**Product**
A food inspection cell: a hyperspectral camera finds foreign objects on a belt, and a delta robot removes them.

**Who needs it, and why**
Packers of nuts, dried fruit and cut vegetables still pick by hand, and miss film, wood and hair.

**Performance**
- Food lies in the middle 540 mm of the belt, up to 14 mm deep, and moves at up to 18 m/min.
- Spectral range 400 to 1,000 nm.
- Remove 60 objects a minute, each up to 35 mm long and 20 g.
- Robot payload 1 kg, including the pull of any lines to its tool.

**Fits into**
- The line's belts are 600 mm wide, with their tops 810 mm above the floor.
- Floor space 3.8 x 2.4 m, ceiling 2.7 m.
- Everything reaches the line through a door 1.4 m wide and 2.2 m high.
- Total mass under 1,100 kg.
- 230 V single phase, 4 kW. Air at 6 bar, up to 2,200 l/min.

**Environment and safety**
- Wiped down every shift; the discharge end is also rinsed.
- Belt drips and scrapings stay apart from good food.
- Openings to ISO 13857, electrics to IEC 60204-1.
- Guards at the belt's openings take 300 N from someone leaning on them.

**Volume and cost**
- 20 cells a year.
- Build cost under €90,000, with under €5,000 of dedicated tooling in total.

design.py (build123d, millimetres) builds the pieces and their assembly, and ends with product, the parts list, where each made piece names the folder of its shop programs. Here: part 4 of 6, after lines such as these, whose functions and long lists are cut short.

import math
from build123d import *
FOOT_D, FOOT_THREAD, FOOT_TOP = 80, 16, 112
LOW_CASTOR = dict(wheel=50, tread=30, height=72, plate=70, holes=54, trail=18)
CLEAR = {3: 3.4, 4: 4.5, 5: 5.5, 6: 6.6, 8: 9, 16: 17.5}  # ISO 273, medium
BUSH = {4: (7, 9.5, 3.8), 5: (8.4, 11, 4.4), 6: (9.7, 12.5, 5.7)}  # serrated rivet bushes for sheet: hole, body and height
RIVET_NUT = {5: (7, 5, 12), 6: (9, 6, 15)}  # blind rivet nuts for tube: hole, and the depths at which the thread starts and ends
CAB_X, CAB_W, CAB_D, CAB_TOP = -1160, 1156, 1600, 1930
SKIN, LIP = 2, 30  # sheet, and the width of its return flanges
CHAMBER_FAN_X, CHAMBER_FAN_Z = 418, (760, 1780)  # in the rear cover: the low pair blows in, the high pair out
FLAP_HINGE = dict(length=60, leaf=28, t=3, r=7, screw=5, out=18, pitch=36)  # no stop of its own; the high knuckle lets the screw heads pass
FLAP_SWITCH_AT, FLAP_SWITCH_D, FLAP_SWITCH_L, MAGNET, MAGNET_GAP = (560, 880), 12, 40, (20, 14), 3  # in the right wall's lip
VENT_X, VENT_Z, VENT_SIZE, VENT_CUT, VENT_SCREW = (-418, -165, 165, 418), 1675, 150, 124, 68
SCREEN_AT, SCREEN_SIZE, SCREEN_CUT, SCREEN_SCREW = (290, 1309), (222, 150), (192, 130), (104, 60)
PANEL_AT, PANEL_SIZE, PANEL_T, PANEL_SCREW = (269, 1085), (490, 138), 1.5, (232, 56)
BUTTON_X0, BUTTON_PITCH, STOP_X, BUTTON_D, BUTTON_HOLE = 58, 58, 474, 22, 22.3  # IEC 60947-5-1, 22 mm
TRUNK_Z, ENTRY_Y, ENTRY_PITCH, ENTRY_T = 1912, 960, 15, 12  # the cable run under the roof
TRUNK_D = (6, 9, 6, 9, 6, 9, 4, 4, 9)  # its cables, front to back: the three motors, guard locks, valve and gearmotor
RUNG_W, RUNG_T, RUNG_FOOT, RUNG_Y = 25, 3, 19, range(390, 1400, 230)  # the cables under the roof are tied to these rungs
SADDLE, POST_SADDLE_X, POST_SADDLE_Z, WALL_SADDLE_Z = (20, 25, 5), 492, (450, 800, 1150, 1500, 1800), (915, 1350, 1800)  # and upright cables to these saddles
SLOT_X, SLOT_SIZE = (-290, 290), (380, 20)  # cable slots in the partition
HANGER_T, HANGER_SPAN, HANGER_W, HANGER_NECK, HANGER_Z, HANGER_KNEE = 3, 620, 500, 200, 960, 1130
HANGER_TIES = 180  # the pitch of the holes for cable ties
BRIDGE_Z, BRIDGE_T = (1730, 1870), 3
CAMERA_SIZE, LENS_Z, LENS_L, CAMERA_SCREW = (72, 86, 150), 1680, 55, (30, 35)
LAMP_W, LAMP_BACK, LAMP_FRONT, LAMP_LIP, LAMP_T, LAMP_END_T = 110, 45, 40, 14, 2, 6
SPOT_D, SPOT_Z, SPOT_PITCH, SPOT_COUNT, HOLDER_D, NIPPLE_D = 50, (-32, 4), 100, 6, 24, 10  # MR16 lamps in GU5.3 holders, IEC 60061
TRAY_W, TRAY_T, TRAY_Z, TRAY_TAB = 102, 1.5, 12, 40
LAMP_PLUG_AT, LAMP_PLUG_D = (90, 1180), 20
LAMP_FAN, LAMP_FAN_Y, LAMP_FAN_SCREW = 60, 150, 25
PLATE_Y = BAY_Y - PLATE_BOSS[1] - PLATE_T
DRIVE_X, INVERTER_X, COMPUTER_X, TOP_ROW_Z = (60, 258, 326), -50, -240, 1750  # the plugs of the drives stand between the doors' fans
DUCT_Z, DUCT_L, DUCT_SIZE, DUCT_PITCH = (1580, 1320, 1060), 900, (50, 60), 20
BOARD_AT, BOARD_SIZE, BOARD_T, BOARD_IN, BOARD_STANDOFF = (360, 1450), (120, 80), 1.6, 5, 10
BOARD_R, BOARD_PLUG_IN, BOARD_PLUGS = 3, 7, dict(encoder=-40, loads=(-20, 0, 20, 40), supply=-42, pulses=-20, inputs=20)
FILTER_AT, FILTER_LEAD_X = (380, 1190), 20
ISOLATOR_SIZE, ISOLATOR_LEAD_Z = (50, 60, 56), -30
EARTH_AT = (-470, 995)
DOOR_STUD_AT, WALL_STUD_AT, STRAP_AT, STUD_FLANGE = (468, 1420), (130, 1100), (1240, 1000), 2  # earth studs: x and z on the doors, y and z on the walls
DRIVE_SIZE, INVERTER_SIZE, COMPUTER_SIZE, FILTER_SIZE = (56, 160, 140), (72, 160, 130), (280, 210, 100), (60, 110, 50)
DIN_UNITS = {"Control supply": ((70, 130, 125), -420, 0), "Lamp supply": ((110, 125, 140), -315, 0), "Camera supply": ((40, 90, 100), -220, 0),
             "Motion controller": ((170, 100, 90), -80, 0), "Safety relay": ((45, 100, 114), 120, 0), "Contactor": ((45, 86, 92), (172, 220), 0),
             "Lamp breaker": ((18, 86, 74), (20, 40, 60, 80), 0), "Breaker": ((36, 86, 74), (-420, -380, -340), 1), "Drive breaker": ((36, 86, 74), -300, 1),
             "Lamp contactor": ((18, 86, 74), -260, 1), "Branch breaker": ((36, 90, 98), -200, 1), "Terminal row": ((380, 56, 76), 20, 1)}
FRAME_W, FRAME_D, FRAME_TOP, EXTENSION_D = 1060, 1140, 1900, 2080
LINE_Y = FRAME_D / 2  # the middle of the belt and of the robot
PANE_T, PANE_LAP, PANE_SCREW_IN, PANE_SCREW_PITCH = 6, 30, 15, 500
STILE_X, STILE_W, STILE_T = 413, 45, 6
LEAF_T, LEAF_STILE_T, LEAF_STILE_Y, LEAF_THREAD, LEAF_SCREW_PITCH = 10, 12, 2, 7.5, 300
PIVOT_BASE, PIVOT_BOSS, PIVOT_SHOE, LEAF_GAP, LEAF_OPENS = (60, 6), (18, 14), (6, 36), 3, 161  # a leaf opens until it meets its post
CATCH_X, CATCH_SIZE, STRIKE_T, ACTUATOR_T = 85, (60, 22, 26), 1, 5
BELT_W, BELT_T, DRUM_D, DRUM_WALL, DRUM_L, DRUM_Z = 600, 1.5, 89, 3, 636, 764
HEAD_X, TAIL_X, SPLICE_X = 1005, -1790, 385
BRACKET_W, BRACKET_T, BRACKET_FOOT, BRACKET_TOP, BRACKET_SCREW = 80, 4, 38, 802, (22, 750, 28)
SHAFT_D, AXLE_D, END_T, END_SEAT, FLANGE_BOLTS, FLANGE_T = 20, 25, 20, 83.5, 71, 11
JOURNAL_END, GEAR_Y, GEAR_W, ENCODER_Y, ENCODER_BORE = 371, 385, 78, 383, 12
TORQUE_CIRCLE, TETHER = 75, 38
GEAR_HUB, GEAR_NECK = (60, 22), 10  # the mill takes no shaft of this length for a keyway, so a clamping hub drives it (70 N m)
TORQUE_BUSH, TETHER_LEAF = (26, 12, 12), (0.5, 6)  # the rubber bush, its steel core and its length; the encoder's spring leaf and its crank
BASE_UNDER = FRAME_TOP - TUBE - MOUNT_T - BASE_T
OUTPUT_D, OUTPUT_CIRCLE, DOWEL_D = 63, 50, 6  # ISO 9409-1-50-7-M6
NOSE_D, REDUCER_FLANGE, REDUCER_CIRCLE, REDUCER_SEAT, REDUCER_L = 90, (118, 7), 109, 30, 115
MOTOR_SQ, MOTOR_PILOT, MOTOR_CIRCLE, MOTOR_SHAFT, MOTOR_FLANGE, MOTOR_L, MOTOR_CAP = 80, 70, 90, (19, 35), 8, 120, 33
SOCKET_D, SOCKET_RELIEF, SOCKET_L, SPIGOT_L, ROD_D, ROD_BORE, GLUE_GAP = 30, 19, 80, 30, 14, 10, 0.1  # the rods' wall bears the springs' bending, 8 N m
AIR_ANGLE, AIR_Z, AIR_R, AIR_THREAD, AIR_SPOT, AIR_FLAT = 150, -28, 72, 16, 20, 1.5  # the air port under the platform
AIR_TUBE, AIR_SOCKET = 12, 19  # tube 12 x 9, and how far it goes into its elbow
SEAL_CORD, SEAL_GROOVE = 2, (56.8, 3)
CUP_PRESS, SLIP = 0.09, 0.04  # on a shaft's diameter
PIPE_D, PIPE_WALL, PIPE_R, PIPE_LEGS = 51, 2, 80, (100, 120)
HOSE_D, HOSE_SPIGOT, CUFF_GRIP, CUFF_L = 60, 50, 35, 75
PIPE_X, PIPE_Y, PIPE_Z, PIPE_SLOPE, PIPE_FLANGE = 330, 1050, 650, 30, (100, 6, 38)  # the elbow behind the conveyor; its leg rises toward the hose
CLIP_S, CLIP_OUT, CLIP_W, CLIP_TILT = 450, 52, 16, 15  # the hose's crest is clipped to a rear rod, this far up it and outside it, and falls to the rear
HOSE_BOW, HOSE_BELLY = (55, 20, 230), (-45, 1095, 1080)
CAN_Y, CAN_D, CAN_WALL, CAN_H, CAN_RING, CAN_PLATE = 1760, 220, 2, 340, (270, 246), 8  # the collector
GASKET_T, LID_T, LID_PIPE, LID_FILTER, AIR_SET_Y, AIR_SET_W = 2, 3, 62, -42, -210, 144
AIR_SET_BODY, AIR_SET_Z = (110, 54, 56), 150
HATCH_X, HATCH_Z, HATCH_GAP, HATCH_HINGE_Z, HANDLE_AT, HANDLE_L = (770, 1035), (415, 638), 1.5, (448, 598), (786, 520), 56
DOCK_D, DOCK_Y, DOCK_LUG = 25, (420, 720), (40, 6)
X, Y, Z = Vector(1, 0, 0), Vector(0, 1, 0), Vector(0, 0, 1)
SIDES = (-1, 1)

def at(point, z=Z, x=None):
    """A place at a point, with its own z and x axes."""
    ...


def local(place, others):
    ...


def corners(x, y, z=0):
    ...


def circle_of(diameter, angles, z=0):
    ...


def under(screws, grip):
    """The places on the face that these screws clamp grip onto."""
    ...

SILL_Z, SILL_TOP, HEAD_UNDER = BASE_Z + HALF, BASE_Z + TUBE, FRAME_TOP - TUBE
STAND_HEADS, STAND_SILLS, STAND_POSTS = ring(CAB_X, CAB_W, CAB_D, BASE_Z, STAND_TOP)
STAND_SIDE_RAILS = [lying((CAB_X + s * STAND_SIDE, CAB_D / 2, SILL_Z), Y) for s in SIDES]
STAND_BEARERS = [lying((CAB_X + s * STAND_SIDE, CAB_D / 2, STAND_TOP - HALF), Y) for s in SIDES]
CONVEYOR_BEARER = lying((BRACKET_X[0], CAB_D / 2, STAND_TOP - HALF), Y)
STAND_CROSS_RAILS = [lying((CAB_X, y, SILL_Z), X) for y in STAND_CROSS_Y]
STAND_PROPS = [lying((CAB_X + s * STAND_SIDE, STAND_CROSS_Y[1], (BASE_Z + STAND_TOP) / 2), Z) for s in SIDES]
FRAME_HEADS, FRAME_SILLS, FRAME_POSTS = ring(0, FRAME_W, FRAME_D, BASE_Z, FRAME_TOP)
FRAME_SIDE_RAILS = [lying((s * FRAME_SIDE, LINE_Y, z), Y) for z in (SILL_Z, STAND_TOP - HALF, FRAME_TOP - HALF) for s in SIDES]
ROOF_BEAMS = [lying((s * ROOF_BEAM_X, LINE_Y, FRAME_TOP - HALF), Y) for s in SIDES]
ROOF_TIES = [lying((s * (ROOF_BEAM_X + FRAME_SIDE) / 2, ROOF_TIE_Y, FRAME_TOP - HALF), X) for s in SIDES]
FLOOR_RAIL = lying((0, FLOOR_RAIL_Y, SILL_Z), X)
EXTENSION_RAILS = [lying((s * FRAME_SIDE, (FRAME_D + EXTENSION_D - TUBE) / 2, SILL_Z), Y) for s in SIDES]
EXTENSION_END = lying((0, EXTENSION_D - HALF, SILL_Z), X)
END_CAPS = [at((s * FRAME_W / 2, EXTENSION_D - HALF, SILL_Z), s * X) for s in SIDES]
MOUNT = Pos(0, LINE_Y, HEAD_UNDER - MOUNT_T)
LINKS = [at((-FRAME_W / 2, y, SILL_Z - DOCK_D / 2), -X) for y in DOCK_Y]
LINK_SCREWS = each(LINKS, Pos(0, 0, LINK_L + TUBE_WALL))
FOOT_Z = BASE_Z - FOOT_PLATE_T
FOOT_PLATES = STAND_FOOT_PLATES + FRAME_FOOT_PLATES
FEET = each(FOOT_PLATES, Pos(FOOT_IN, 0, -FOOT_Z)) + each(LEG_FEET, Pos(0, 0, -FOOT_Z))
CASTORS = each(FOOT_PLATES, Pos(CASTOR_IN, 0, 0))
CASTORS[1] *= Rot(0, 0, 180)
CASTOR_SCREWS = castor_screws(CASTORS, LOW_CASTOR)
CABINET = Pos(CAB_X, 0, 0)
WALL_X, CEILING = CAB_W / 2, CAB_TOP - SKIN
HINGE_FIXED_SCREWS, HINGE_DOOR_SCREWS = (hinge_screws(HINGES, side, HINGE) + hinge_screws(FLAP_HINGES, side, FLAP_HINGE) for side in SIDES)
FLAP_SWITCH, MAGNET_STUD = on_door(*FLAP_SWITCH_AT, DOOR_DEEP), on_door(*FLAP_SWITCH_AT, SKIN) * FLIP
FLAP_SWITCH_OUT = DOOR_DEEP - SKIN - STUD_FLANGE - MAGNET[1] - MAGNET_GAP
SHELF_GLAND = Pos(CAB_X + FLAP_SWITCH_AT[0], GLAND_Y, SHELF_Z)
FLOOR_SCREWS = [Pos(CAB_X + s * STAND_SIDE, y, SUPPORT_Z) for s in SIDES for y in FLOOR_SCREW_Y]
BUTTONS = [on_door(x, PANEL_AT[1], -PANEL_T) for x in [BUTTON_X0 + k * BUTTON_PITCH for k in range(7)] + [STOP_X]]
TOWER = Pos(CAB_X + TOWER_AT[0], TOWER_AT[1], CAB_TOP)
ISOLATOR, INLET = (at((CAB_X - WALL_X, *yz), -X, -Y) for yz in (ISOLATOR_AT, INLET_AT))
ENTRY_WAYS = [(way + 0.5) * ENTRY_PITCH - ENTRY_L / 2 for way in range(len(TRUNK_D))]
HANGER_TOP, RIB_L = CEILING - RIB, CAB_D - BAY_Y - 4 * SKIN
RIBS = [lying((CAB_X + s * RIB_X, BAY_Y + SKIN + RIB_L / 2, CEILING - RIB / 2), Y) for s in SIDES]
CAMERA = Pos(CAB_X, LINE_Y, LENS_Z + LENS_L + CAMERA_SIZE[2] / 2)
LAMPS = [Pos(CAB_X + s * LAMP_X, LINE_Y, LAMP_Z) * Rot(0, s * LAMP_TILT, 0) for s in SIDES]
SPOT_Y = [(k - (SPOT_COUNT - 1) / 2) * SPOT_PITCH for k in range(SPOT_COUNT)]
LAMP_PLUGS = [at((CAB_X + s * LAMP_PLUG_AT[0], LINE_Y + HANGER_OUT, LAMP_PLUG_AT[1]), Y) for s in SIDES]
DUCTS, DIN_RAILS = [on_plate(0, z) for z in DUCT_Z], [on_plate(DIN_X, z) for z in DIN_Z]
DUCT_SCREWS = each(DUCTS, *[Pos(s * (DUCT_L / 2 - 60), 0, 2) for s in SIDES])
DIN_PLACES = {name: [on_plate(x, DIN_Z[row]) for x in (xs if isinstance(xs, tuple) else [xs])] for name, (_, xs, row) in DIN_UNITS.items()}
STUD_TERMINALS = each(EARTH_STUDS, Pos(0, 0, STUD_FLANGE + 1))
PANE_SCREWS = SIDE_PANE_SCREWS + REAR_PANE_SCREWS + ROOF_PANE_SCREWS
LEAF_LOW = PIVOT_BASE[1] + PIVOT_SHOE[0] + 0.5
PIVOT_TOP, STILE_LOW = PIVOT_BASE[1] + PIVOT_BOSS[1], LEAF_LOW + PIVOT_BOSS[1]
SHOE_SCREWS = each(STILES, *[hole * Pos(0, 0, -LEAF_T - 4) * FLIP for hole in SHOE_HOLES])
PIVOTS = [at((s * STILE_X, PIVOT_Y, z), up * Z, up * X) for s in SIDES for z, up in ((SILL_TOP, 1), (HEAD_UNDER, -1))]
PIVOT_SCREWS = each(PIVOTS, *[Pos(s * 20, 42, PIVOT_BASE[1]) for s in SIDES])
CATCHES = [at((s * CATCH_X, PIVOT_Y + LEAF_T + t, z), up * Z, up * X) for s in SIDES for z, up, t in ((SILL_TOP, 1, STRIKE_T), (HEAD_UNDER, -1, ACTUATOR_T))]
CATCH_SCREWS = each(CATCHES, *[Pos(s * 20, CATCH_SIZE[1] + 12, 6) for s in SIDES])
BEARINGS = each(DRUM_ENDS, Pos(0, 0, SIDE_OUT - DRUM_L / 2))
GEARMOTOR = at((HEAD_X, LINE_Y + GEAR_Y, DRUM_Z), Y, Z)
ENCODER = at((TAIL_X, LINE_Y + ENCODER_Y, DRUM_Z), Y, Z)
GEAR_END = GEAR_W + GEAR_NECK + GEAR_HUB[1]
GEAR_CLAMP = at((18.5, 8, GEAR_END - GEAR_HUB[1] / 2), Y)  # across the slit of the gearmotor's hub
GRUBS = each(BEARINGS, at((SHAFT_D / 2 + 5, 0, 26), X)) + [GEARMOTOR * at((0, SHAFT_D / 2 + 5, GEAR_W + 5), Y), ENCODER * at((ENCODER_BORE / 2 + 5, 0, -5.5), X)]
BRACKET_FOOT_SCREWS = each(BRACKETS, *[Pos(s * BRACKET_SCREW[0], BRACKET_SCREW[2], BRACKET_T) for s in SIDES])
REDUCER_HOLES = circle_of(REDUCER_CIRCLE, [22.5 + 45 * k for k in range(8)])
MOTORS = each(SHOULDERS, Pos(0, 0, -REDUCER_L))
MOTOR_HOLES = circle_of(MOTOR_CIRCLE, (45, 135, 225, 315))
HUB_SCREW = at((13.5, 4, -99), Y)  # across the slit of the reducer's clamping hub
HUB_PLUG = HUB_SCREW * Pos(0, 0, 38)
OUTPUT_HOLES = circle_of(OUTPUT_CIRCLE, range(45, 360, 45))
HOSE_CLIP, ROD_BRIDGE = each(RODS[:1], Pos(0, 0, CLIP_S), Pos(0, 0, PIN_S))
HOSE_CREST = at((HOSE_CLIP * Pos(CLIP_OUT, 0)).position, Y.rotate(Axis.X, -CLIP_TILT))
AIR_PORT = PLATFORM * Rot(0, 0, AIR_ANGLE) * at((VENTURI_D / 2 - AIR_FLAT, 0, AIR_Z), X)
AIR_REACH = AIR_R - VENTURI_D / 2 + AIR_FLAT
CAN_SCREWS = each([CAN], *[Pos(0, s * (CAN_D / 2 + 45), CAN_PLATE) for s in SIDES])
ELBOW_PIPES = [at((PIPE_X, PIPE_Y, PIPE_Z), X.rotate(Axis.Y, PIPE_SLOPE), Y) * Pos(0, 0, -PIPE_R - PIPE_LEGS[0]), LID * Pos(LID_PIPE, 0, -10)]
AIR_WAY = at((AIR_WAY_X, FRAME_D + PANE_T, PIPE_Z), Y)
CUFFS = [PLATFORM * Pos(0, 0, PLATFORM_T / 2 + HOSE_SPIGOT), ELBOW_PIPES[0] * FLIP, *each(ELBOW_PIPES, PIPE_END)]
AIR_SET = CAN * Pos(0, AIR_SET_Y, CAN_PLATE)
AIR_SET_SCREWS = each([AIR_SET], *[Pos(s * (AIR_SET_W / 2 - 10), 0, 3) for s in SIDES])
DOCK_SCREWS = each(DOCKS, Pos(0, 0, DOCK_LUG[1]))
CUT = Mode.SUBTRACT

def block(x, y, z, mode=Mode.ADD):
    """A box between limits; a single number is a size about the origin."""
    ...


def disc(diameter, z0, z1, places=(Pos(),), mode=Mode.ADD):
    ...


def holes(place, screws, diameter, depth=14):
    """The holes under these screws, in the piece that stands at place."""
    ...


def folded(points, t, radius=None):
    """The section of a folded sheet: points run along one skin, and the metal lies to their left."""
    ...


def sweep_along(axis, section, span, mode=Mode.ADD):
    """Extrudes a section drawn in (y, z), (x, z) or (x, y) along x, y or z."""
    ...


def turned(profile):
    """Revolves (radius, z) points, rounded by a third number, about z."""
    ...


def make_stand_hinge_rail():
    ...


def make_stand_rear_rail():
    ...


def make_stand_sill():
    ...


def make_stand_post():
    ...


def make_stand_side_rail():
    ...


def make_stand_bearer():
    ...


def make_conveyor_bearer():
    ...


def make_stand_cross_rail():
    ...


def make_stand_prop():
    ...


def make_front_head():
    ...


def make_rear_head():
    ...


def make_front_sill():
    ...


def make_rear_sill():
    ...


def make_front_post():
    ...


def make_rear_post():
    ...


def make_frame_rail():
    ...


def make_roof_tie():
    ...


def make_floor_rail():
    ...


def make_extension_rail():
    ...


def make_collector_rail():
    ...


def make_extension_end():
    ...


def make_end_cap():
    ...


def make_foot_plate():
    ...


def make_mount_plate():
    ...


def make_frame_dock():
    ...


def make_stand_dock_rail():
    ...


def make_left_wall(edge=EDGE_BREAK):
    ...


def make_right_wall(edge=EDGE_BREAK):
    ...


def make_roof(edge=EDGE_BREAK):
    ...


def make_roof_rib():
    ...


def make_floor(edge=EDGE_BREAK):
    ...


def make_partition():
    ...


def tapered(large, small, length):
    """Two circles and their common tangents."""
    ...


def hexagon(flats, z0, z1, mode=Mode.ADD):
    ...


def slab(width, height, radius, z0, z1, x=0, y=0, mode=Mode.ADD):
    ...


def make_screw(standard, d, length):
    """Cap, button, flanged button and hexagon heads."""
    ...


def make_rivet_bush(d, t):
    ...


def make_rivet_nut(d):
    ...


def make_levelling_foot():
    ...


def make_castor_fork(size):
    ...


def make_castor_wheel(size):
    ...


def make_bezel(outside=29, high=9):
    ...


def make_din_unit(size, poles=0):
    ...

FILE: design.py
def make_wiring_duct():
    with BuildPart() as duct:
        width, depth = DUCT_SIZE
        block(DUCT_L, width, (0, depth))
        block(DUCT_L, width - 4, (2, depth), CUT)
        with Locations((0, 0, depth / 2 + 6)), GridLocations(DUCT_PITCH, 0, DUCT_L // DUCT_PITCH, 1):
            Box(DUCT_PITCH / 2, width, depth - 12, mode=CUT)
        holes(DUCTS[0], DUCT_SCREWS[:2], CLEAR[5] + 0.7)
    return duct.part


def make_duct_cover():
    with BuildPart() as cover:
        width, depth = DUCT_SIZE
        block(DUCT_L, width + 3, (depth - 6, depth + 1.5))
        block(DUCT_L, width, (depth - 6, depth), CUT)
    return cover.part


def make_standoff():
    with BuildPart() as standoff:
        hexagon(5.5, 0, BOARD_STANDOFF)
        disc(3, -6, 0)
        disc(3, BOARD_STANDOFF - 7, BOARD_STANDOFF, mode=CUT)
    return standoff.part


def make_ring_terminal():
    with BuildPart() as terminal:
        disc(10, -1, 0)
        block(5, (0, 12), (-1, 0))
        block(5, (10, 22), (-1, 4))
        disc(5.3, -1, 0, mode=CUT)
    return terminal.part


def make_pivot_base():
    with BuildPart() as base:
        slab(PIVOT_BASE[0], 62, 3, 0, PIVOT_BASE[1], y=20)
        disc(PIVOT_BOSS[0], 0, PIVOT_TOP)
        disc(10.06, 0, PIVOT_TOP, mode=CUT)
        holes(PIVOTS[0], PIVOT_SCREWS[:2], CLEAR[5] + 0.5)
    return base.part


def make_pivot_shoe():
    with BuildPart() as shoe:
        disc(10, 2, STILE_LOW)
        disc(16, PIVOT_TOP, STILE_LOW)
        block(STILE_W, (-LEAF_STILE_T, LEAF_T + 4), (STILE_LOW - PIVOT_SHOE[0], STILE_LOW))
        block(STILE_W, (LEAF_T, LEAF_T + 4), (STILE_LOW, STILE_LOW + PIVOT_SHOE[1]))
        holes(PIVOTS[2], SHOE_SCREWS[4:6], CLEAR[5], 4)
    return shoe.part


def make_catch():
    with BuildPart() as catch:
        block(CATCH_SIZE[0], (0, CATCH_SIZE[1]), (0, CATCH_SIZE[2]))
        block(CATCH_SIZE[0], (0, 2 * CATCH_SIZE[1]), (0, 6))
        holes(CATCHES[0], CATCH_SCREWS[:2], CLEAR[5] + 0.5)
    return catch.part


def make_strike(t):
    with BuildPart() as strike:
        block(CATCH_SIZE[0], (-LEAF_T - STRIKE_T - t, 0), (LEAF_LOW - STRIKE_T, LEAF_LOW + 16))
        block(CATCH_SIZE[0], (-LEAF_T - t, -t), (LEAF_LOW, LEAF_LOW + 16), CUT)
    return strike.part


def make_belt():
    with BuildPart() as belt:
        with BuildSketch() as loop:
            SlotCenterToCenter(HEAD_X - TAIL_X, DRUM_D + 2 * BELT_T)
            SlotCenterToCenter(HEAD_X - TAIL_X, DRUM_D, mode=CUT)
        sweep_along("y", loop.sketch, BELT_W)
    return belt.part


def make_bearing_housing():
    with BuildPart() as housing:
        for angle in (0, 180):
            extrude(tapered(55, 19, FLANGE_BOLTS / 2).rotate(Axis.Z, angle), FLANGE_T)
        disc(50, 0, 21)
        disc(42, 0, 21, mode=CUT)
        disc(CLEAR[8] + 1, 0, FLANGE_T, [Pos(s * FLANGE_BOLTS / 2, 0) for s in SIDES], CUT)
    return housing.part


def make_bearing_inner():
    with BuildPart() as inner:
        disc(SHAFT_D + 10, 1, 31)
        disc(SHAFT_D + 14, 8, 14)  # the ball row
        disc(SHAFT_D, 1, 31, mode=CUT)
        holes(BEARINGS[0], GRUBS[:1], 5, 8)
    return inner.part


def make_bearing_outer():
    with BuildPart() as outer:
        disc(42, 4, 18)
        disc(SHAFT_D + 10.1, 4, 18, mode=CUT)
        disc(SHAFT_D + 14.06, 7.97, 14.03, mode=CUT)
    return outer.part


def make_gearmotor_case():
    with BuildPart() as case:
        slab(120, 100, 12, 0, GEAR_W, -10)
        worm = [at((-40, 0, GEAR_W / 2), -Y)]
        disc(70, 45, 102, worm)
        disc(110, 100, 290, worm)
        block((-75, -5), (-200, -120), (GEAR_W, GEAR_W + 48))  # terminal box
        disc(SHAFT_D + 10.1, 0, GEAR_W, mode=CUT)
        disc(76.1, 24.95, 53.05, mode=CUT)
        disc(6, 0, 14, circle_of(TORQUE_CIRCLE, (45, 135, 225, 315)), CUT)
    return case.part


def make_gearmotor_shaft():
    with BuildPart() as shaft:
        disc(SHAFT_D + 10, 0, GEAR_END)
        disc(76, 25, 53)  # the worm wheel
        disc(GEAR_HUB[0], GEAR_W + GEAR_NECK, GEAR_END)
        disc(SHAFT_D + SLIP, 0, GEAR_END, mode=CUT)
        block((0, GEAR_HUB[0]), 1.5, (GEAR_W + 2, GEAR_END), CUT)  # the clamping slit
        for d, z0, z1 in ((14, 0, 30), (CLEAR[8], 0, -8), (8, -8, -40)):
            disc(d, z0, z1, [GEAR_CLAMP], CUT)
        holes(GEARMOTOR, GRUBS[4:5], 5, 8)
    return shaft.part


def make_encoder_body():
    with BuildPart() as body:
        disc(58, 0, 36)
        sweep_along("x", folded([(20, 0), (31, 0), (31, -TETHER_LEAF[1]), (TETHER + 7, -TETHER_LEAF[1])], TETHER_LEAF[0]), 14)
        disc(18.1, 0, 32, mode=CUT)
        disc(40.1, 13.95, 18.05, mode=CUT)
        disc(CLEAR[4], 0, -TETHER_LEAF[1], [Pos(0, TETHER)], CUT)
    return body.part


def make_encoder_hub():
    with BuildPart() as hub:
        disc(18, -3, 31)
        disc(40, 14, 18)  # the code disc
        disc(ENCODER_BORE + 10, -10, -1)
        disc(ENCODER_BORE + SLIP, -10, 31, mode=CUT)
        holes(ENCODER, GRUBS[5:], 5, 8)
    return hub.part


def make_clamping_lever():
    with BuildPart() as lever:
        turned([(0, -20), (4, -20), (4, 0), (8, 0), (8, 10), (11, 12), (11, 30, 3), (0, 30)])
        extrude(Pos(0, 0, 22) * tapered(14, 10, 56).rotate(Axis.Z, -72), 7)
    return lever.part


def make_star_knob(stud, d=8):
    with BuildPart() as knob:
        disc(40, 12, 26)
        disc(12, 12, 26, circle_of(45, range(0, 360, 60)), CUT)
        disc(17, 0, 12)
        disc(d, -stud, 0)
    return knob.part

# The reducer counts z from its output face, the motor from its flange face
def make_reducer_housing():
    with BuildPart() as housing:
        back = -REDUCER_SEAT - REDUCER_FLANGE[1]
        disc(NOSE_D, -7.5, -REDUCER_SEAT)
        disc(REDUCER_FLANGE[0], -REDUCER_SEAT, back)
        disc(94, back, -75)
        slab(84, 84, 6, -REDUCER_L, -75)  # the motor adapter
        disc(12, 0, -30, [HUB_PLUG], CUT)
        for d, z0, z1 in ((78, 0, -44), (74, -44, -66), (16.1, -66, -77), (50, -77, -REDUCER_L), (MOTOR_PILOT, 4 - REDUCER_L, -REDUCER_L)):
            disc(d, z0, z1, mode=CUT)
        disc(CLEAR[5], -REDUCER_SEAT, back, REDUCER_HOLES, CUT)
        disc(6, -REDUCER_L, 15 - REDUCER_L, MOTOR_HOLES, CUT)
    return housing.part


def make_reducer_output():
    with BuildPart() as output:
        disc(OUTPUT_D, 0, -7)
        chamfer(output.edges().sort_by(Axis.Z)[-1], 0.5)
        disc(59.96, -7, -44.05)
        disc(72, -44.05, -64)  # the planet carrier
        disc(31.5, 0, -6, mode=CUT)
        disc(16.5, -46, -64, mode=CUT)
        disc(6, 0, -12, OUTPUT_HOLES, CUT)
        disc(DOWEL_D, 0, -10, [Pos(OUTPUT_CIRCLE / 2, 0)], CUT)
    return output.part


def make_reducer_seal():
    with BuildPart() as seal:  # its lip is drawn into the output's track
        turned([(39, -8), (39, -15), (37, -15), (37, -9.5), (32.5, -9.5), (31.5, -14), (29.5, -14), (29.5, -13), (31, -8)])
    return seal.part


def make_reducer_input():
    with BuildPart() as hub:
        disc(16, -47, -77.05)  # the sun's shaft
        disc(24, -64.5, -65.95)
        disc(36, -77.05, -108)
        disc(MOTOR_SHAFT[0], MOTOR_SHAFT[1] + 1 - REDUCER_L, -108, mode=CUT)
        block((0, 18), 1.5, (-86, -108), CUT)  # the clamping slit
        for d, z0, z1 in ((9, 0, 20), (CLEAR[5], 0, -4), (5, -4, -20)):
            disc(d, z0, z1, [HUB_SCREW], CUT)
    return hub.part


def make_screw_plug():
    with BuildPart() as plug:
        disc(12, -8, 0)
        disc(17, 0, 3)
        hexagon(6, -4, 3, CUT)
    return plug.part


def make_motor_case():
    with BuildPart() as case:
        slab(MOTOR_SQ, MOTOR_SQ, 4, -MOTOR_L, 0)
        for corner in corners(MOTOR_SQ / 2, MOTOR_SQ / 2):  # flutes lead to the flange screws
            slab(28, 28, 6, -MOTOR_L, -MOTOR_FLANGE, corner.position.X, corner.position.Y, CUT)
        disc(MOTOR_PILOT, 0, 3)
        disc(22, 38, 62, [at((0, 0, -100), -Y)])  # power and brake socket
        for d, z0, z1 in ((20.4, 3, -MOTOR_L), (42, 0, -12), (70, -14, -111), (32, -111, -118)):
            disc(d, z0, z1, mode=CUT)
        disc(CLEAR[6], 0, -MOTOR_FLANGE, MOTOR_HOLES, CUT)
    return case.part


def make_motor_cap():
    with BuildPart() as cap:
        disc(74, -MOTOR_L, -MOTOR_L - MOTOR_CAP)
        fillet(cap.edges().sort_by(Axis.Z)[0], 5)
        disc(16, 34, 56, [at((0, 0, -MOTOR_L - 16), -Y)])  # encoder socket
        disc(66, -MOTOR_L, 3 - MOTOR_L - MOTOR_CAP, mode=CUT)
    return cap.part


def make_motor_rotor():
    with BuildPart() as rotor:
        disc(MOTOR_SHAFT[0], 3, MOTOR_SHAFT[1])
        chamfer(rotor.edges().sort_by(Axis.Z)[-1], 0.8)
        for d, z0, z1 in ((19.96, 3, -119), (25, -12.05, -24), (42, -24, -76), (25, -76, -110.95), (9, -119, -138)):
            disc(d, z0, z1)
    return rotor.part


def make_air_elbow():
    with BuildPart() as elbow:
        socket = [at((0, 0, AIR_REACH), Y)]
        disc(AIR_THREAD, -9, 0)
        disc(AIR_SPOT - 0.5, 0, 2)
        hexagon(19, 2, 8)
        disc(17, 8, AIR_REACH + 9.5)
        disc(19, 0, AIR_SOCKET, socket)
        disc(10, -9, AIR_REACH + 3, mode=CUT)
        disc(AIR_TUBE, 0, AIR_SOCKET, socket, CUT)
    return elbow.part


def make_hose_clip():
    with BuildPart() as clip:
        ring = local(HOSE_CLIP, [HOSE_CREST])
        disc(ROD_D + 8, -CLIP_W / 2, CLIP_W / 2)
        disc(10, 0, CLIP_OUT, [at((0, 0, 0), X)])  # the ring swivels on this stem
        disc(HOSE_D + 6, -CLIP_W / 2, CLIP_W / 2, ring)
        disc(HOSE_D, -CLIP_W / 2, CLIP_W / 2, ring, CUT)
        disc(ROD_D, -CLIP_W / 2, CLIP_W / 2, mode=CUT)
    return clip.part


def make_nozzle_seal():
    with BuildPart() as seal:
        Torus((SEAL_GROOVE[0] + SEAL_CORD) / 2, SEAL_CORD / 2)
    return seal.part


def make_hose_cuff():
    with BuildPart() as cuff:
        r, free = HOSE_D / 2, CUFF_L - CUFF_GRIP
        ribs = [(r + 1 - 3 * (k % 2), 4 * k) for k in range(free // 4 + 1)]
        turned([(PIPE_D / 2, -CUFF_GRIP), (r, -CUFF_GRIP), (r, -26), (r + 1, -26), (r + 1, -14), (r, -14), *ribs, (r - 6, free), (r - 6, 0), (PIPE_D / 2, 0)])
        block(20, (-r - 9, -r), (-27, -13))  # the clip's worm
    return cuff.part


def make_catch_pot():
    with BuildPart() as pot:
        turned([(0, 0), (100, 0, 8), (100, 300), (99, 300), (99, 1, 7), (0, 1)])
        sweep_along("x", folded([(99.5, 290), (50, 326), (-50, 326), (-99.5, 290)], 3, 20), 12)  # the bail
    return pot.part


def make_exhaust_filter():
    with BuildPart() as cartridge:
        turned([(28, -16), (32, -16), (32, 0), (48, 0), (48, 180, 6), (0, 180), (0, 174), (28, 174)])
    return cartridge.part


def make_air_set():
    with BuildPart() as air:
        width, depth, high = AIR_SET_BODY
        low, top = AIR_SET_Z - high / 2, AIR_SET_Z + high / 2
        slab(AIR_SET_W, 44, 4, 0, 3)
        block(12, 44, (0, AIR_SET_Z))
        block(width, depth, (low, top))
        disc(46, 25, low, [Pos(-30, 0)])  # filter bowl
        disc(40, top, top + 60, [Pos(-30, 0)])  # regulator
        block((10, 42), 30, (top, top + 40))  # valve coil
        disc(21, 0, -width / 2 - 20, [at((0, 0, AIR_SET_Z), X)])  # supply coupling
        holes(AIR_SET, AIR_SET_SCREWS, CLEAR[5])
    return air.part


def make_hatch_handle():
    with BuildPart() as handle:
        slab(14, HANDLE_L + 4, 5, 0, 24)
        block(20, HANDLE_L - 22, (0, 16), CUT)
        disc(4, 0, 8, [Pos(0, s * (HANDLE_L / 2 - 5)) for s in SIDES], CUT)
    return handle.part


# ---------------------------------------------------------------- Cables

EARTH_WIRE = "#8fb522 plastic"


def lead(d, finish, points, body="frame", until=0):
    """A cable through corner points, each rounded to over three diameters; the first until corners ride on body."""
    points, radius = [Vector(p) for p in points], 3.6 * d
    ways = [(b - a).normalized() for a, b in zip(points, points[1:])]
    through = [(0, points[0], ways[0])]
    for k, (corner, a, b) in enumerate(zip(points[1:], ways, ways[1:]), 1):
        reach = radius * math.tan(math.radians(a.get_angle(b)) / 2) + 1
        through += [(k, corner - a * reach, a), (k, corner + b * reach, b)]
    through.append((len(ways), points[-1], ways[-1]))
    return {"d": d, "finish": finish, "through": [[body if k < until else "frame", list(p), list(way)] for k, p, way in through]}


def bay(x, z, out=30):
    return Vector(CAB_X + x, PLATE_Y - out, z)


def slot(x):
    return round(x / DUCT_PITCH) * DUCT_PITCH


def from_duct(duct, end, out=30):
    """From the middle of a duct through one of its slots to a terminal at (x, z)."""
    return [bay(slot(end[0]), z, out) for z in (DUCT_Z[duct], end[1])]


def wire(d, finish, start, first, end, last, out=30):
    """From a terminal into duct first, round the ducts' nearer end if it must, and from duct last to the other terminal."""
    margin = math.copysign(DUCT_L / 2 + 28, start[0] + end[0])
    turn = [] if first == last else [bay(margin, DUCT_Z[first], out), bay(margin, DUCT_Z[last], out)]
    straight = first == last and slot(start[0]) == slot(end[0])
    return lead(d, finish, from_duct(first, start, out)[::-1] + turn + from_duct(last, end, out)[straight:])


def terminal(name, side, shift=0, copy=0):
    """The (x, z) of a terminal on top of (side 1) or under (side -1) a unit on the DIN rails."""
    place = DIN_PLACES[name][copy].position
    return place.X - CAB_X + shift, place.Z + side * DIN_UNITS[name][0][1] / 2


def barrel(stud):
    """Where the earth wire leaves the ring terminal on this stud."""
    return (STUD_TERMINALS[stud] * Pos(0, 22, 2)).position


def board_plug(x, side):
    return BOARD_AT[0] + x, BOARD_AT[1] + side * (BOARD_SIZE[1] / 2 - BOARD_PLUG_IN)


def into_bay(lane, x, out):
    """From a lane over the rungs, through the partition, and along the top of the backplate to x."""
    return [bay(a, TRUNK_Z, out) for a in dict.fromkeys((lane, x))]


def down_to(x, duct, end, out):
    """Down into the top duct at x, and on to a terminal at this duct."""
    margin = math.copysign(DUCT_L / 2 + 28, x + 2 * end[0])
    return [bay(slot(x), DUCT_Z[0], out), *([bay(margin, DUCT_Z[k], out) for k in (0, duct)] if duct else []), *from_duct(duct, end, out)]


def field_cables():
    """They lie in the tray on the robot's roof, and enter the cabinet through its entry frame."""
    ys, lanes = [ENTRY_Y + y for y in ENTRY_WAYS], [293 - 17 * way for way in range(len(TRUNK_D))]
    top, post_y, over = TOP_ROW_Z + DRIVE_SIZE[1] / 2, FRAME_D + SADDLE[2] + 5, TRUNK_Z + 40

    def trunk(way, outside, out, x=None, end=None):
        x = x or lanes[way]
        lane = max(lanes[way], x)
        inside = down_to(x, 0, end, out) if end else [bay(x, top, out)]
        return lead(TRUNK_D[way], "black rubber", [*outside, (CAB_X + lane, ys[way], TRUNK_Z), *into_bay(lane, x, out), *inside])

    def through_roof(way):
        return [(0, ys[way], HEAD_UNDER + 20), (0, ys[way], over), (-90, ys[way], over), (-170, ys[way], TRUNK_Z)]

    def up_post(way, x, z):
        return [(x, post_y, z), (x, post_y, over), (x, ys[way], over if x < 0 else TRUNK_Z + 10), (x - 60, ys[way], TRUNK_Z)]

    cables = []
    for way in range(6):  # encoder, then power and brake, of each motor
        motor, power = MOTORS[2 - way // 2], way % 2
        socket = (motor * Pos(0, -62, -100) if power else motor * Pos(0, -56, -MOTOR_L - 16)).position
        rise, level = (way - 2.5) * ENTRY_PITCH, BASE_UNDER - 36 - 14 * power
        outside = [socket, (socket.X, socket.Y, level), (rise, LINE_Y, level), (rise, LINE_Y, HEAD_UNDER + 20), *through_roof(way)]
        cables.append(trunk(way, outside, 85 - 15 * power, DRIVE_X[2 - way // 2] + (-14 if power else 14)))
    switch, back = HEAD_UNDER - CATCH_SIZE[2] / 2, CATCHES[1].position.Y + CATCH_SIZE[1]
    cables.append(lead(4, "black rubber", [(s * (CATCH_X - CATCH_SIZE[0] / 2), back - 10, switch) for s in SIDES]))
    cables.append(trunk(6, [(CATCH_X, back, switch), (CATCH_X, 110, switch), (CATCH_X, 200, HEAD_UNDER + 3), (CATCH_X, LINE_Y + 230, HEAD_UNDER + 3), *through_roof(6)], 40, end=terminal("Safety relay", 1)))
    coil = (AIR_SET * Pos(26, -15, AIR_SET_Z + 48)).position
    cables.append(trunk(7, [coil, coil - Y * 100, *up_post(7, -POST_SADDLE_X, coil.Z)], 14, end=board_plug(BOARD_PLUGS["loads"][3], 1)))
    box = (GEARMOTOR * Pos(-40, -200, GEAR_W + 32)).position
    cables.append(trunk(8, [box, box - X * 150, (box.X - 220, post_y, box.Z), *up_post(8, POST_SADDLE_X + 3, box.Z)], 55, INVERTER_X))
    return cables


def lamp_cables(k):
    """A lamp's holders in two chains of three, each with its own lead to the socket; then the two-core leads of both chains, fans and cut-out, tied up the rear hanger."""
    s, y, level, air = SIDES[k], LINE_Y + HANGER_SPAN / 2 - 6, TRAY_Z - 6, LAMP_BACK + 8
    plug, socket = ((LAMP_PLUGS[k] * Pos(0, 0, z)).position for z in (44, -18))

    def on(*point):
        return (LAMPS[k] * Pos(*point)).position

    def up(n, d, finish, start, duct, end):
        x, lane, out = CAB_X + s * (LAMP_PLUG_AT[0] - 8 * n), s * (132 - 10 * n), 26 + 10 * n
        drop = lane if s > 0 else lane + SLOT_X[0]
        rise = [(x, y, HANGER_KNEE + HANGER_TIES), (x, y, BRIDGE_Z[0] - 60), (CAB_X + lane, y - 60, HANGER_TOP - 60), (CAB_X + lane, y - 60, TRUNK_Z)]
        return lead(d, finish, [*start, *rise, *into_bay(lane, drop, out), *down_to(drop, duct, end, out)])

    front, rear, behind_tray = SPOT_Y[:SPOT_COUNT // 2], SPOT_Y[SPOT_COUNT // 2:], plug.Y + 50 - LINE_Y
    return [*[lead(5, "white silicone", [on(0, a + HOLDER_D / 2, level), on(0, b - HOLDER_D / 2, level)]) for chain in (front, rear) for a, b in zip(chain, chain[1:])],
            lead(5, "white silicone", [on(0, rear[-1] + HOLDER_D / 2, level), on(0, behind_tray, level), plug + Y * 50, plug]),
            lead(5, "white silicone", [on(0, front[-1] + HOLDER_D / 2, level), on(0, -20, level), on(s * HOLDER_D, 20, level), on(s * HOLDER_D, behind_tray, level), plug + Y * 50, plug]),
            lead(4, "white silicone", [on(-22, a * (LAMP_FAN_Y - LAMP_FAN / 2), air) for a in SIDES]),
            *[up(-n, 5, "white silicone", [socket, socket - Y * 40], 0, terminal("Lamp breaker", 1, 0, 2 * k + n)) for n in range(2)],
            up(1, 4, "white silicone", [on(0, LAMP_FAN_Y + LAMP_FAN / 2, air), on(0, SPOT_Y[-1] + 20, air)], 1, terminal("Terminal row", 1, 100 * s)),
            up(2, 4, "white silicone", [on(0, 0, LAMP_BACK + 14), on(0, 0, LAMP_BACK + 40), on(0, SPOT_Y[-1], LAMP_BACK + 40)], 1, terminal("Lamp contactor", 1, 5 * s))]


def chamber_cables():
    plugs, over, cables = CAMERA.position.Z + CAMERA_SIZE[2] / 2 - 12, (BRIDGE_Z[1] + HANGER_TOP) / 2, lamp_cables(0) + lamp_cables(1)
    for d, dx, x, out, end in ((5, 15, -180, 50, [bay(-180, TOP_ROW_Z + COMPUTER_SIZE[1] / 2, 50)]), (5, 0, -390, 18, down_to(-390, 0, terminal("Camera supply", 1), 18)),
                               (4, -15, -460, 14, down_to(-460, 1, board_plug(BOARD_PLUGS["pulses"], -1), 14))):  # the camera's data, supply and line trigger, over its bridge
        y = LINE_Y - 100 - dx
        start = [(CAB_X + dx, LINE_Y - CAMERA_SIZE[1] / 2, plugs), (CAB_X + dx, y, over), (CAB_X + x, y, over)]
        cables.append(lead(d, "black rubber", [*start, (CAB_X + x, RUNG_Y[0] + 20, TRUNK_Z), bay(x, TRUNK_Z, out), *end]))
    x, y, half = CAB_X - CHAMBER_FAN_X, CAB_D - SADDLE[2] - 2, VENT_CUT / 2  # the chamber's fans; their lead has a plug at the rear cover
    cables += [lead(4, "grey plastic", [(CAB_X + s * (CHAMBER_FAN_X - half), y, z) for s in SIDES]) for z in CHAMBER_FAN_Z]
    cables.append(lead(4, "grey plastic", [(x, y, CHAMBER_FAN_Z[0] + half), (x, y, CHAMBER_FAN_Z[1] - half)]))
    lane = -CHAMBER_FAN_X - 20
    cables.append(lead(4, "grey plastic", [(CAB_X + lane, CAB_D - 40, CHAMBER_FAN_Z[1] + half), (CAB_X + lane, CAB_D - 40, TRUNK_Z), bay(lane, TRUNK_Z, 52), *down_to(lane, 1, terminal("Terminal row", 1, -120), 52)]))
    gland, wall = (ENCODER * Pos(29, 0, 20)).position, CAB_X - WALL_X + SKIN + SADDLE[2] + 3
    cables.append(lead(5, "black rubber", [gland, (gland.X, gland.Y, 860), (wall, gland.Y, 860), (wall, gland.Y, TRUNK_Z), (CAB_X - 470, gland.Y, TRUNK_Z), bay(-470, TRUNK_Z, 20), *down_to(-470, 0, board_plug(BOARD_PLUGS["encoder"], 1), 20)]))
    tail, riser = (FLAP_SWITCH * Pos(0, 0, FLAP_SWITCH_OUT - FLAP_SWITCH_L)).position, SHELF_GLAND.position
    cables.append(lead(4, "black rubber", [tail, (riser.X, riser.Y, tail.Z), (riser.X, riser.Y, DUCT_Z[1]), bay(DUCT_L / 2 + 20, DUCT_Z[1], 26), *from_duct(1, terminal("Safety relay", -1), 26)]))
    pole = TOWER.position - Z * 12
    cables.append(lead(5, "grey plastic", [pole, pole - Z * 40, bay(-520, pole.Z - 60, 72), bay(-520, DUCT_Z[1] + 80, 72), bay(-490, DUCT_Z[1], 44), *from_duct(1, terminal("Terminal row", 1, -160), 44)]))
    return cables


def door_cables():
    """Each runs along its door to the hinge side, and crosses in a slack loop."""
    def cross(s, d, start, duct, end, out, finish="grey plastic"):
        body, x = "left door" if s < 0 else "right door", CAB_X + s * (WALL_X - 60)
        on_leaf = [start, (start[0], start[1], start[2] - 50), (x, start[1], start[2] - 50)]
        loop = [(x, 110, start[2] - 95), bay(s * (WALL_X - 50), DUCT_Z[duct], 70), bay(s * (DUCT_L / 2 + 20), DUCT_Z[duct], out)]
        return lead(d, finish, on_leaf + loop + from_duct(duct, end, out), body, 3)

    def chain(body, xs, half, y, z):
        return [lead(3, "grey plastic", [(CAB_X + a + half, y, z), (CAB_X + b - half, y, z)], body, 2) for a, b in zip(xs, xs[1:])]

    buttons, low = [button.position.X - CAB_X for button in BUTTONS], PANEL_AT[1] - 20
    return [*chain("left door", VENT_X[:2], VENT_CUT / 2, 30, VENT_Z), *chain("right door", VENT_X[2:], VENT_CUT / 2, 30, VENT_Z), *chain("right door", buttons[:6], 15, 36, PANEL_AT[1]),
            cross(-1, 4, (CAB_X + VENT_X[0], 40, VENT_Z - VENT_CUT / 2), 1, terminal("Terminal row", 1, -140), 20),
            cross(1, 4, (CAB_X + VENT_X[3], 40, VENT_Z - VENT_CUT / 2), 1, terminal("Terminal row", 1, 160), 20),
            cross(1, 5, (CAB_X + SCREEN_AT[0], 24, SCREEN_AT[1] - SCREEN_CUT[1] / 2), 1, terminal("Motion controller", -1, 60), 44),
            cross(1, 6, (CAB_X + buttons[5], 26, low), 2, terminal("Terminal row", -1, 120), 40),
            cross(1, 4, (CAB_X + buttons[6], 12, low), 0, (COMPUTER_X + 100, TOP_ROW_Z - COMPUTER_SIZE[1] / 2), 52),
            cross(1, 4, (CAB_X + buttons[7], 40, low), 1, terminal("Safety relay", -1), 32),
            *[cross(s, 4, tuple(barrel(k)), 1, terminal("Terminal row", 1, 60 * s), 36, EARTH_WIRE) for k, s in enumerate(SIDES)]]


def panel_wires():
    low, filter_end = TOP_ROW_Z - DRIVE_SIZE[1] / 2, FILTER_SIZE[1] / 2
    inlet, isolator = (INLET * Pos(0, 0, -28)).position, (ISOLATOR * Pos(0, -ISOLATOR_SIZE[1] / 2, ISOLATOR_LEAD_Z)).position
    wires = [lead(9, "black rubber", [inlet, inlet + X * 45, (inlet.X + 45, isolator.Y, inlet.Z + 70), isolator - Z * 70, isolator]),
             lead(8, "black rubber", [isolator + Z * ISOLATOR_SIZE[1], isolator + Z * 100, bay(-490, DUCT_Z[1], 40), *from_duct(1, (FILTER_AT[0] + FILTER_LEAD_X, FILTER_AT[1] + filter_end), 40)]),
             lead(4, EARTH_WIRE, [inlet + Y * 12, inlet + Vector(25, 12, 0), bay(EARTH_AT[0] - 20, EARTH_AT[1] + 90, 20), bay(EARTH_AT[0], EARTH_AT[1] + 60, 3), bay(EARTH_AT[0], EARTH_AT[1] + 22, 3)]),
             lead(4, EARTH_WIRE, [barrel(2), barrel(2) + Z * 25, bay(-510, WALL_STUD_AT[1] + 60, 30), bay(-490, DUCT_Z[2], 30), *from_duct(2, terminal("Terminal row", -1, -160))]),
             lead(4, EARTH_WIRE, [barrel(3), barrel(3) + Z * 60, barrel(4) + Z * 60, barrel(4)])]
    breakers = [("Breaker", 0), ("Breaker", 1), ("Breaker", 2), ("Drive breaker", 0)]
    wires += [wire(7, "black rubber", (FILTER_AT[0] - FILTER_LEAD_X, FILTER_AT[1] - filter_end), 2, terminal(breaker, -1, 0, copy), 2, 20 + 8 * k) for k, (breaker, copy) in enumerate(breakers)]
    fed = ((5, "Control supply", 0), (5, "Lamp contactor", 0), (5, "Camera supply", 0), (7, "Contactor", 0))
    wires += [wire(d, "black rubber", terminal(breaker, 1, 0, copy), 1, terminal(name, 1 if DIN_UNITS[name][2] else -1, shift), 1, 20 + 7 * k) for k, ((breaker, copy), (d, name, shift)) in enumerate(zip(breakers, fed))]
    wires += [wire(5, "black rubber", terminal("Lamp contactor", -1), 2, terminal("Lamp supply", -1), 1, 50), wire(3, "blue plastic", terminal("Motion controller", -1, -75), 1, terminal("Lamp contactor", 1), 1, 48)]
    wires += [wire(4, "blue plastic", terminal("Control supply", -1, -20), 1, terminal("Branch breaker", 1), 1, 26), wire(5, "blue plastic", terminal("Branch breaker", -1), 2, terminal("Terminal row", -1, -120), 2, 50)]
    wires += [wire(5, "blue plastic", terminal("Lamp supply", -1, 20 * k - 20), 1, terminal("Lamp breaker", -1, 0, k), 1, 50) for k in range(4)]
    wires.append(wire(7, "black rubber", terminal("Contactor", 1), 0, terminal("Contactor", 1, 0, 1), 0))
    wires += [wire(7, "black rubber", terminal("Contactor", -1, 0, 1), 1, (x - 20, low), 0, 20 + 8 * k) for k, x in enumerate((*DRIVE_X, INVERTER_X))]
    wires += [wire(3, "blue plastic", terminal("Terminal row", 1, shift), 1, end, duct, out) for shift, end, duct, out in (
        (140, board_plug(BOARD_PLUGS["supply"] - 4, -1), 1, 14), (-40, terminal("Motion controller", -1), 1, 30), (0, terminal("Safety relay", -1, -20), 1, 30), (-100, (COMPUTER_X - 40, TOP_ROW_Z - COMPUTER_SIZE[1] / 2), 0, 38))]
    wires += [wire(3, "blue plastic", terminal("Safety relay", 1, 20), 0, terminal("Contactor", 1, -20, k), 0, 44) for k in range(2)]
    wires += [wire(3, "blue plastic", terminal("Safety relay", -1, 20), 1, end, 1, 14) for end in (board_plug(BOARD_PLUGS["supply"], -1), terminal("Motion controller", -1, 30))]
    wires.append(wire(4, "yellow plastic", terminal("Safety relay", 1, -20), 0, terminal("Motion controller", 1, 60), 0, 36))  # the call to ramp down, from the instant outputs
    wires += [wire(4, "yellow plastic", terminal("Safety relay", 1, 20), 0, (x, low), 0, 42) for x in (*DRIVE_X, INVERTER_X)]  # safe torque off, from the delayed outputs
    wires += [wire(4, "grey plastic", terminal("Motion controller", -1, shift), 1, board_plug(BOARD_PLUGS[plug], -1), 1, 14) for shift, plug in ((-60, "inputs"), (-40, "pulses"))]
    wires += [wire(3, "blue plastic", board_plug(x, 1), 0, (drive + 20, low), 0, 14) for x, drive in zip(BOARD_PLUGS["loads"], DRIVE_X)]
    wires += [wire(4, "green plastic", terminal("Motion controller", 1, 30 * k - 60), 0, (x, z), 0, 50) for k, (x, z) in enumerate(((COMPUTER_X + 60, TOP_ROW_Z - COMPUTER_SIZE[1] / 2), (INVERTER_X, low), (DRIVE_X[0], low)))]
    wires += [lead(4, "green plastic", [bay(a + DRIVE_SIZE[0] / 2, TOP_ROW_Z, 110), bay(b - DRIVE_SIZE[0] / 2, TOP_ROW_Z, 110)]) for a, b in zip(DRIVE_X, DRIVE_X[1:])]
    return wires


def hoses():
    mouths = [(cuff * Pos(0, 0, CUFF_L - CUFF_GRIP)).position for cuff in CUFFS]
    top, way, valve = HOSE_CREST.position, AIR_WAY.position, (AIR_SET * Pos(0, -AIR_SET_BODY[1] / 2, AIR_SET_Z)).position
    elbow, beside = (AIR_PORT * Pos(0, AIR_SOCKET, AIR_REACH)).position, (HOSE_D + AIR_TUBE) / 2 + 10
    bow, belly, rising, falling = mouths[0] + Vector(HOSE_BOW), Vector(HOSE_BELLY), (0.45, 0.65, 1), (-0.2, 0, -1)
    crest, inlet = Plane(HOSE_CREST), Plane(ELBOW_PIPES[0])

    def hose(d, finish, *through):
        return {"d": d, "finish": finish, "through": [[body, list(p), list(Vector(w).normalized())] for body, p, w in through]}

    return [hose(HOSE_D, "#aab9c8 plastic", ("platform", mouths[0], Z), ("rod 1", bow, rising), ("rod 1", top, crest.z_dir), ("frame", belly, falling), ("frame", mouths[1], inlet.z_dir)),
            hose(HOSE_D, "#aab9c8 plastic", ("frame", mouths[2], Y), ("frame", mouths[3], -X)),
            hose(AIR_TUBE, "blue plastic", ("platform", elbow, Z), ("platform", elbow + Vector(15, -16, 110), (0.15, 0, 1)), ("rod 1", bow + Vector(-40, 0, 20), rising),
                 ("rod 1", top - crest.y_dir * beside, crest.z_dir), ("frame", belly - X * beside, falling),
                 ("frame", (way.X, PIPE_Y, way.Z + 100), -Z), ("frame", way - Y * 20, Y), ("frame", way + Y * 20, Y), ("frame", way + Vector(-60, 80, 0), -X),
                 ("frame", (valve.X + 80, way.Y + 80, way.Z), -X), ("frame", (valve.X, way.Y + 120, way.Z - 80), -Z), ("frame", valve - Y * 120, Y), ("frame", valve, Y))]


# ---------------------------------------------------------------- The list of pieces, kept as they are placed

PIECES, PLACES, BOXES, ALL = {}, {}, {}, {}
STAINLESS, ALLOY = "stainless steel 304", "aluminium 6061-T6"
POLISHED, BRUSHED, BLACK = "stainless steel", "#9a9a96 brushed stainless steel", "#151517 anodised aluminium"


def placed(name, part, places, entry):
    places = places if isinstance(places, list) else [places]
    PIECES[name], PLACES[name], ALL[name] = entry, places, [f"{name}-{k + 1}" for k in range(len(places))]
    copies = [place * part for place in places]
    BOXES.update(zip(ALL[name], (copy.bounding_box(optimal=False) for copy in copies)))
    return copies


def made(make, places, material=STAINLESS, finish=POLISHED, **more):
    folder = make.__name__.removeprefix("make_")
    return placed(folder.replace("_", " ").capitalize(), make(), places, {"folder": folder, "material": material, "finish": finish, **more})


def bought(name, part, places, sold_as, finish, grams=None, material=None, threads=None, **more):
    given = {"grams": grams, "material": material, "threads": threads}
    return placed(name, part, places, {"bought": sold_as, "finish": finish, **{key: value for key, value in given.items() if value}, **more})


def thread(d, places, z0, z1, male=False, pitch=None):
    pitch = pitch or {3: 0.5, 4: 0.7, 5: 0.8, 6: 1, 8: 1.25, 16: 2}[d]
    return [{"male": male, "d": d, "pitch": pitch, "from": list((p * Pos(0, 0, z0)).position), "to": list((p * Pos(0, 0, z1)).position)} for p in places]


def screws(name, standard, d, length, places):
    part = make_screw(standard, d, length)
    if standard == "flanged":
        return bought(name, part, places, f"flanged button screw ISO 7380-2 M{d} x {length} A2", POLISHED, None, STAINLESS, thread(d, [Pos()], 0, -length, True))
    return bought(name, part, places, f"{standard} M{d}x{length}", POLISHED, None, STAINLESS)


def bushes(name, d, places, t=SKIN):
    return bought(name, make_rivet_bush(d, t), places, f"stainless serrated rivet bush M{d} for {t} mm sheet", POLISHED, None, "stainless steel 303", thread(d, [Pos()], 0.1 - t, BUSH[d][2]))


def rivet_nuts(name, d, places):
    _, start, end = RIVET_NUT[d]
    return bought(name, make_rivet_nut(d), places, f"stainless blind rivet nut M{d} x {end}, knurled, flush head", POLISHED, None, STAINLESS, thread(d, [Pos()], -start, -end))


def bezel(name, places, sold_as):
    return bought(name, make_bezel(), places, sold_as, "chrome", 25, "zinc", thread(BUTTON_D, [Pos()], 0, -16, True, 1.5))


def din_unit(name, sold_as, finish, grams, poles=0):
    return bought(name, make_din_unit(DIN_UNITS[name][0], poles), DIN_PLACES[name], sold_as, finish, grams, "PA6")


def point(place, x=0, y=0, z=0):
    return list((place * Pos(x, y, z)).position)


def way(place, direction=Z):
    return list((place * Pos(direction)).position - place.position)


def of(*names):
    return [copy for name in names for copy in ALL[name]]


def joined(kind, first, second=None):
    """Joins of one kind between those copies of two lists that lie against each other."""
    def near(a, b):
        return all(p <= q + 0.3 and r <= s + 0.3 for p, q, r, s in zip(BOXES[a].min, BOXES[b].max, BOXES[b].min, BOXES[a].max))

    return [[a, b, kind] for k, a in enumerate(first) for b in second or first[k + 1:] if near(a, b)]


def put(copies, direction, travel=60, **more):
    return [{"put": [copies] if isinstance(copies, str) else copies, "from": list(direction), "travel": travel, **more}]


def along(copies, *path, **more):
    """Brought in by several straight moves, which are given from the place outward."""
    return [{"put": [copies] if isinstance(copies, str) else copies, "path": [list(move) for move in path], **more}]


def singly(copies, direction, travel=60):
    return [step for copy in copies for step in put(copy, direction, travel)]


def axially(copies, travel=40, direction=Z):
    """Steps that bring each copy in along an axis of its own; those that come the same way share a step."""
    steps = {}
    for copy in copies:
        name, _, number = copy.rpartition("-")
        steps.setdefault((name, *(round(v, 5) for v in way(PLACES[name][int(number) - 1], direction))), []).append(copy)
    return [step for key, together in steps.items() for step in put(together, key[1:], travel)]


def group(name, steps, *path):
    """Built aside, then brought in along the path, which is given from its place outward."""
    return [{"group": name, "steps": steps}] + (along("@" + name, *path) if len(path) > 1 else put("@" + name, path[0].normalized(), path[0].length))


def unit(names, k):
    return [ALL[name][k] for name in names]


def part_of(copies, k, count):
    size = len(copies) // count
    return copies[k * size:(k + 1) * size]


SERVO = "AC servo motor 750 W 230 V, 3000 rpm, 2.39 N m, 80 mm flange, with 3.2 N m brake 24 V and absolute encoder"
REDUCER = "planetary reducer size 90, 20:1, flange output, sealed, food-grade grease"
WORM = "three-phase motor 0.25 kW 230 V with worm gear size 40, 20:1, hollow shaft 20 with clamping hub"
FLANGE_UNIT = "stainless flange bearing unit UFL004, shaft 20, bolts 71 apart"
BELT_ENCODER = "incremental encoder 58 mm, 300 pulses, 24 V, hollow shaft 12, with spring tether"
RUBBER_BUSH, FILTER_FAN, LAMP_SOCKET = "rubber and steel bush 26 x 6.6 x 12", "louvred filter fan 150 x 150, 24 V 5 W", "four-pole socket M20 with plug and nut, 16 A"
HOLDER, HATCH_LOCK_SET = "ceramic lamp holder GU5.3 with spring clip, M10 x 1 nipple and nut, 10 A", "cam lock 19 x 8 with cam"
FLAP_SENSOR, GLAND = "coded magnetic safety switch M12 x 1, two channels, 24 V, with nuts", "stainless cable gland M12 x 1.5 with nut"
DOOR_HINGE, HATCH_HINGE = "stainless friction hinge 60 x 56, 4 N m, stops at 100 degrees", "stainless friction hinge 40 x 40, 1 N m, stops at 100 degrees"
DROP_HINGE = "stainless friction hinge 60 x 56 x 3, 4 N m, without stop"
PILOT, SELECTOR, USB_PORT = "pilot lamp head 22 mm, amber, 24 V", "selector head 22 mm, two positions", "USB panel socket 22 mm"
START, HALT, RESET = (f"push button head 22 mm, {colour}" for colour in ("green", "red", "amber"))

E_STOP = "mushroom emergency stop 22 mm with yellow collar 60, 2 NC, 24 V"
LATCH, CAM_LOCK, TOWER_LIGHT = "key-locking flat handle latch 116 x 62 with finger pocket and cam, key free only when locked", "cam lock 19 x 32 with long cam", "signal tower 50 mm, three tiers, 24 V, on pole"
LOW_WHEEL, TALL_WHEEL = "low swivel castor 50 x 30, plate 70 x 70, 200 kg", "swivel castor 75 x 25 PU, plate 70 x 70, 75 kg"
PIVOT_SET, GUARD_LOCK = "pivot hinge for 10 mm panes, 40 kg, with shim rings", "magnetic guard lock 24 V 3 W, 300 N, with coded safety switch"
TOUCH, SWITCH, SPECTRAL = "touch screen 7 inch 24 V", "lockable isolator switch 32 A with IP2X shrouds", "hyperspectral line camera 400-1000 nm, 12 V, with 38 degree lens"
DUCTING, SMALL_KNOB = "slotted wiring duct 50 x 60 with cover", "stainless star knob 40, stud M6 x 12"
MAINS_FILTER = "mains line filter 250 V 32 A with IP2X shrouds"
LIP_SEAL = "self-adhesive EPDM lip seal, foot 7, lip 8 x 1"

if __name__ == "__main__":
    fine = dict(pitch=1.5)
    assembly = Compound(children=[
        *made(make_stand_sill, STAND_SILLS),  # Stand sill
        *made(make_stand_post, STAND_POSTS),  # Stand post
        *made(make_stand_hinge_rail, STAND_HEADS[0]),  # Stand hinge rail
        *made(make_stand_rear_rail, STAND_HEADS[1]),  # Stand rear rail
        *made(make_stand_side_rail, STAND_SIDE_RAILS[0]),  # Stand side rail
        *made(make_stand_dock_rail, STAND_SIDE_RAILS[1]),  # Stand dock rail
        *made(make_stand_bearer, STAND_BEARERS),  # Stand bearer
        *made(make_conveyor_bearer, CONVEYOR_BEARER),  # Conveyor bearer
        *made(make_stand_cross_rail, STAND_CROSS_RAILS),  # Stand cross rail
        *made(make_stand_prop, STAND_PROPS),  # Stand prop
        *made(make_front_sill, FRAME_SILLS[0]),  # Front sill
        *made(make_rear_sill, FRAME_SILLS[1]),  # Rear sill
        *made(make_front_post, FRAME_POSTS[:2]),  # Front post
        *made(make_rear_post, FRAME_POSTS[2:]),  # Rear post
        *made(make_front_head, FRAME_HEADS[0]),  # Front head
        *made(make_rear_head, FRAME_HEADS[1]),  # Rear head
        *made(make_frame_rail, FRAME_SIDE_RAILS + ROOF_BEAMS),  # Frame rail
        *made(make_roof_tie, ROOF_TIES),  # Roof tie
        *made(make_floor_rail, FLOOR_RAIL),  # Floor rail
        *made(make_collector_rail, EXTENSION_RAILS[0]),  # Collector rail
        *made(make_extension_rail, EXTENSION_RAILS[1]),  # Extension rail
        *made(make_extension_end, EXTENSION_END),  # Extension end
        *made(make_end_cap, END_CAPS),  # End cap
        *made(make_mount_plate, MOUNT),  # Mount plate
        *made(make_frame_dock, LINKS),  # Frame dock
        *screws("Link screw", "ISO4762", 8, 16, LINK_SCREWS),  # Link screw
        *rivet_nuts("Hinge rail nut", 5, under(HINGE_FIXED_SCREWS[12:], FLAP_HINGE["t"])),  # Hinge rail nut
        *rivet_nuts("Bearer nut", 6, under(FLOOR_SCREWS, SKIN) + under(BRACKET_FOOT_SCREWS[:4], BRACKET_T + SKIN)),  # Bearer nut
        *rivet_nuts("Frame nut", 5, under(PANE_SCREWS, PANE_T) + under(PIVOT_SCREWS + CATCH_SCREWS, PIVOT_BASE[1])),  # Frame nut
        *rivet_nuts("Collector nut", 6, under(CAN_SCREWS, CAN_PLATE)),  # Collector nut
        *rivet_nuts("Trestle nut", 6, under(BRACKET_FOOT_SCREWS[4:], BRACKET_T) + under(DOCK_SCREWS, DOCK_LUG[1])),  # Trestle nut
        *made(make_foot_plate, FOOT_PLATES),  # Foot plate
        *bought("Levelling foot", make_levelling_foot(), FEET, "stainless levelling foot M16 x 75, base 80, with lock nut, 800 kg", POLISHED, 420, STAINLESS, thread(16, [Pos()], FOOT_Z, FOOT_TOP, True)),  # Levelling foot
        *bought("Castor fork", make_castor_fork(LOW_CASTOR), CASTORS, LOW_WHEEL, POLISHED, 330, STAINLESS),  # Castor fork
        *bought("Castor wheel", make_castor_wheel(LOW_CASTOR), CASTORS, LOW_WHEEL, "black plastic", 70, "PA6"),  # Castor wheel
        *screws("Castor screw", "ISO4762", 6, 12, CASTOR_SCREWS),  # Castor screw

        *made(make_floor, CABINET, finish=BRUSHED),  # Floor
        *made(make_left_wall, CABINET, finish=BRUSHED),  # Left wall
        *made(make_right_wall, CABINET, finish=BRUSHED),  # Right wall
        *made(make_partition, CABINET, finish="black paint"),  # Partition
        *made(make_roof, CABINET, finish=BRUSHED),  # Roof
        *made(make_roof_rib, RIBS),  # Roof rib
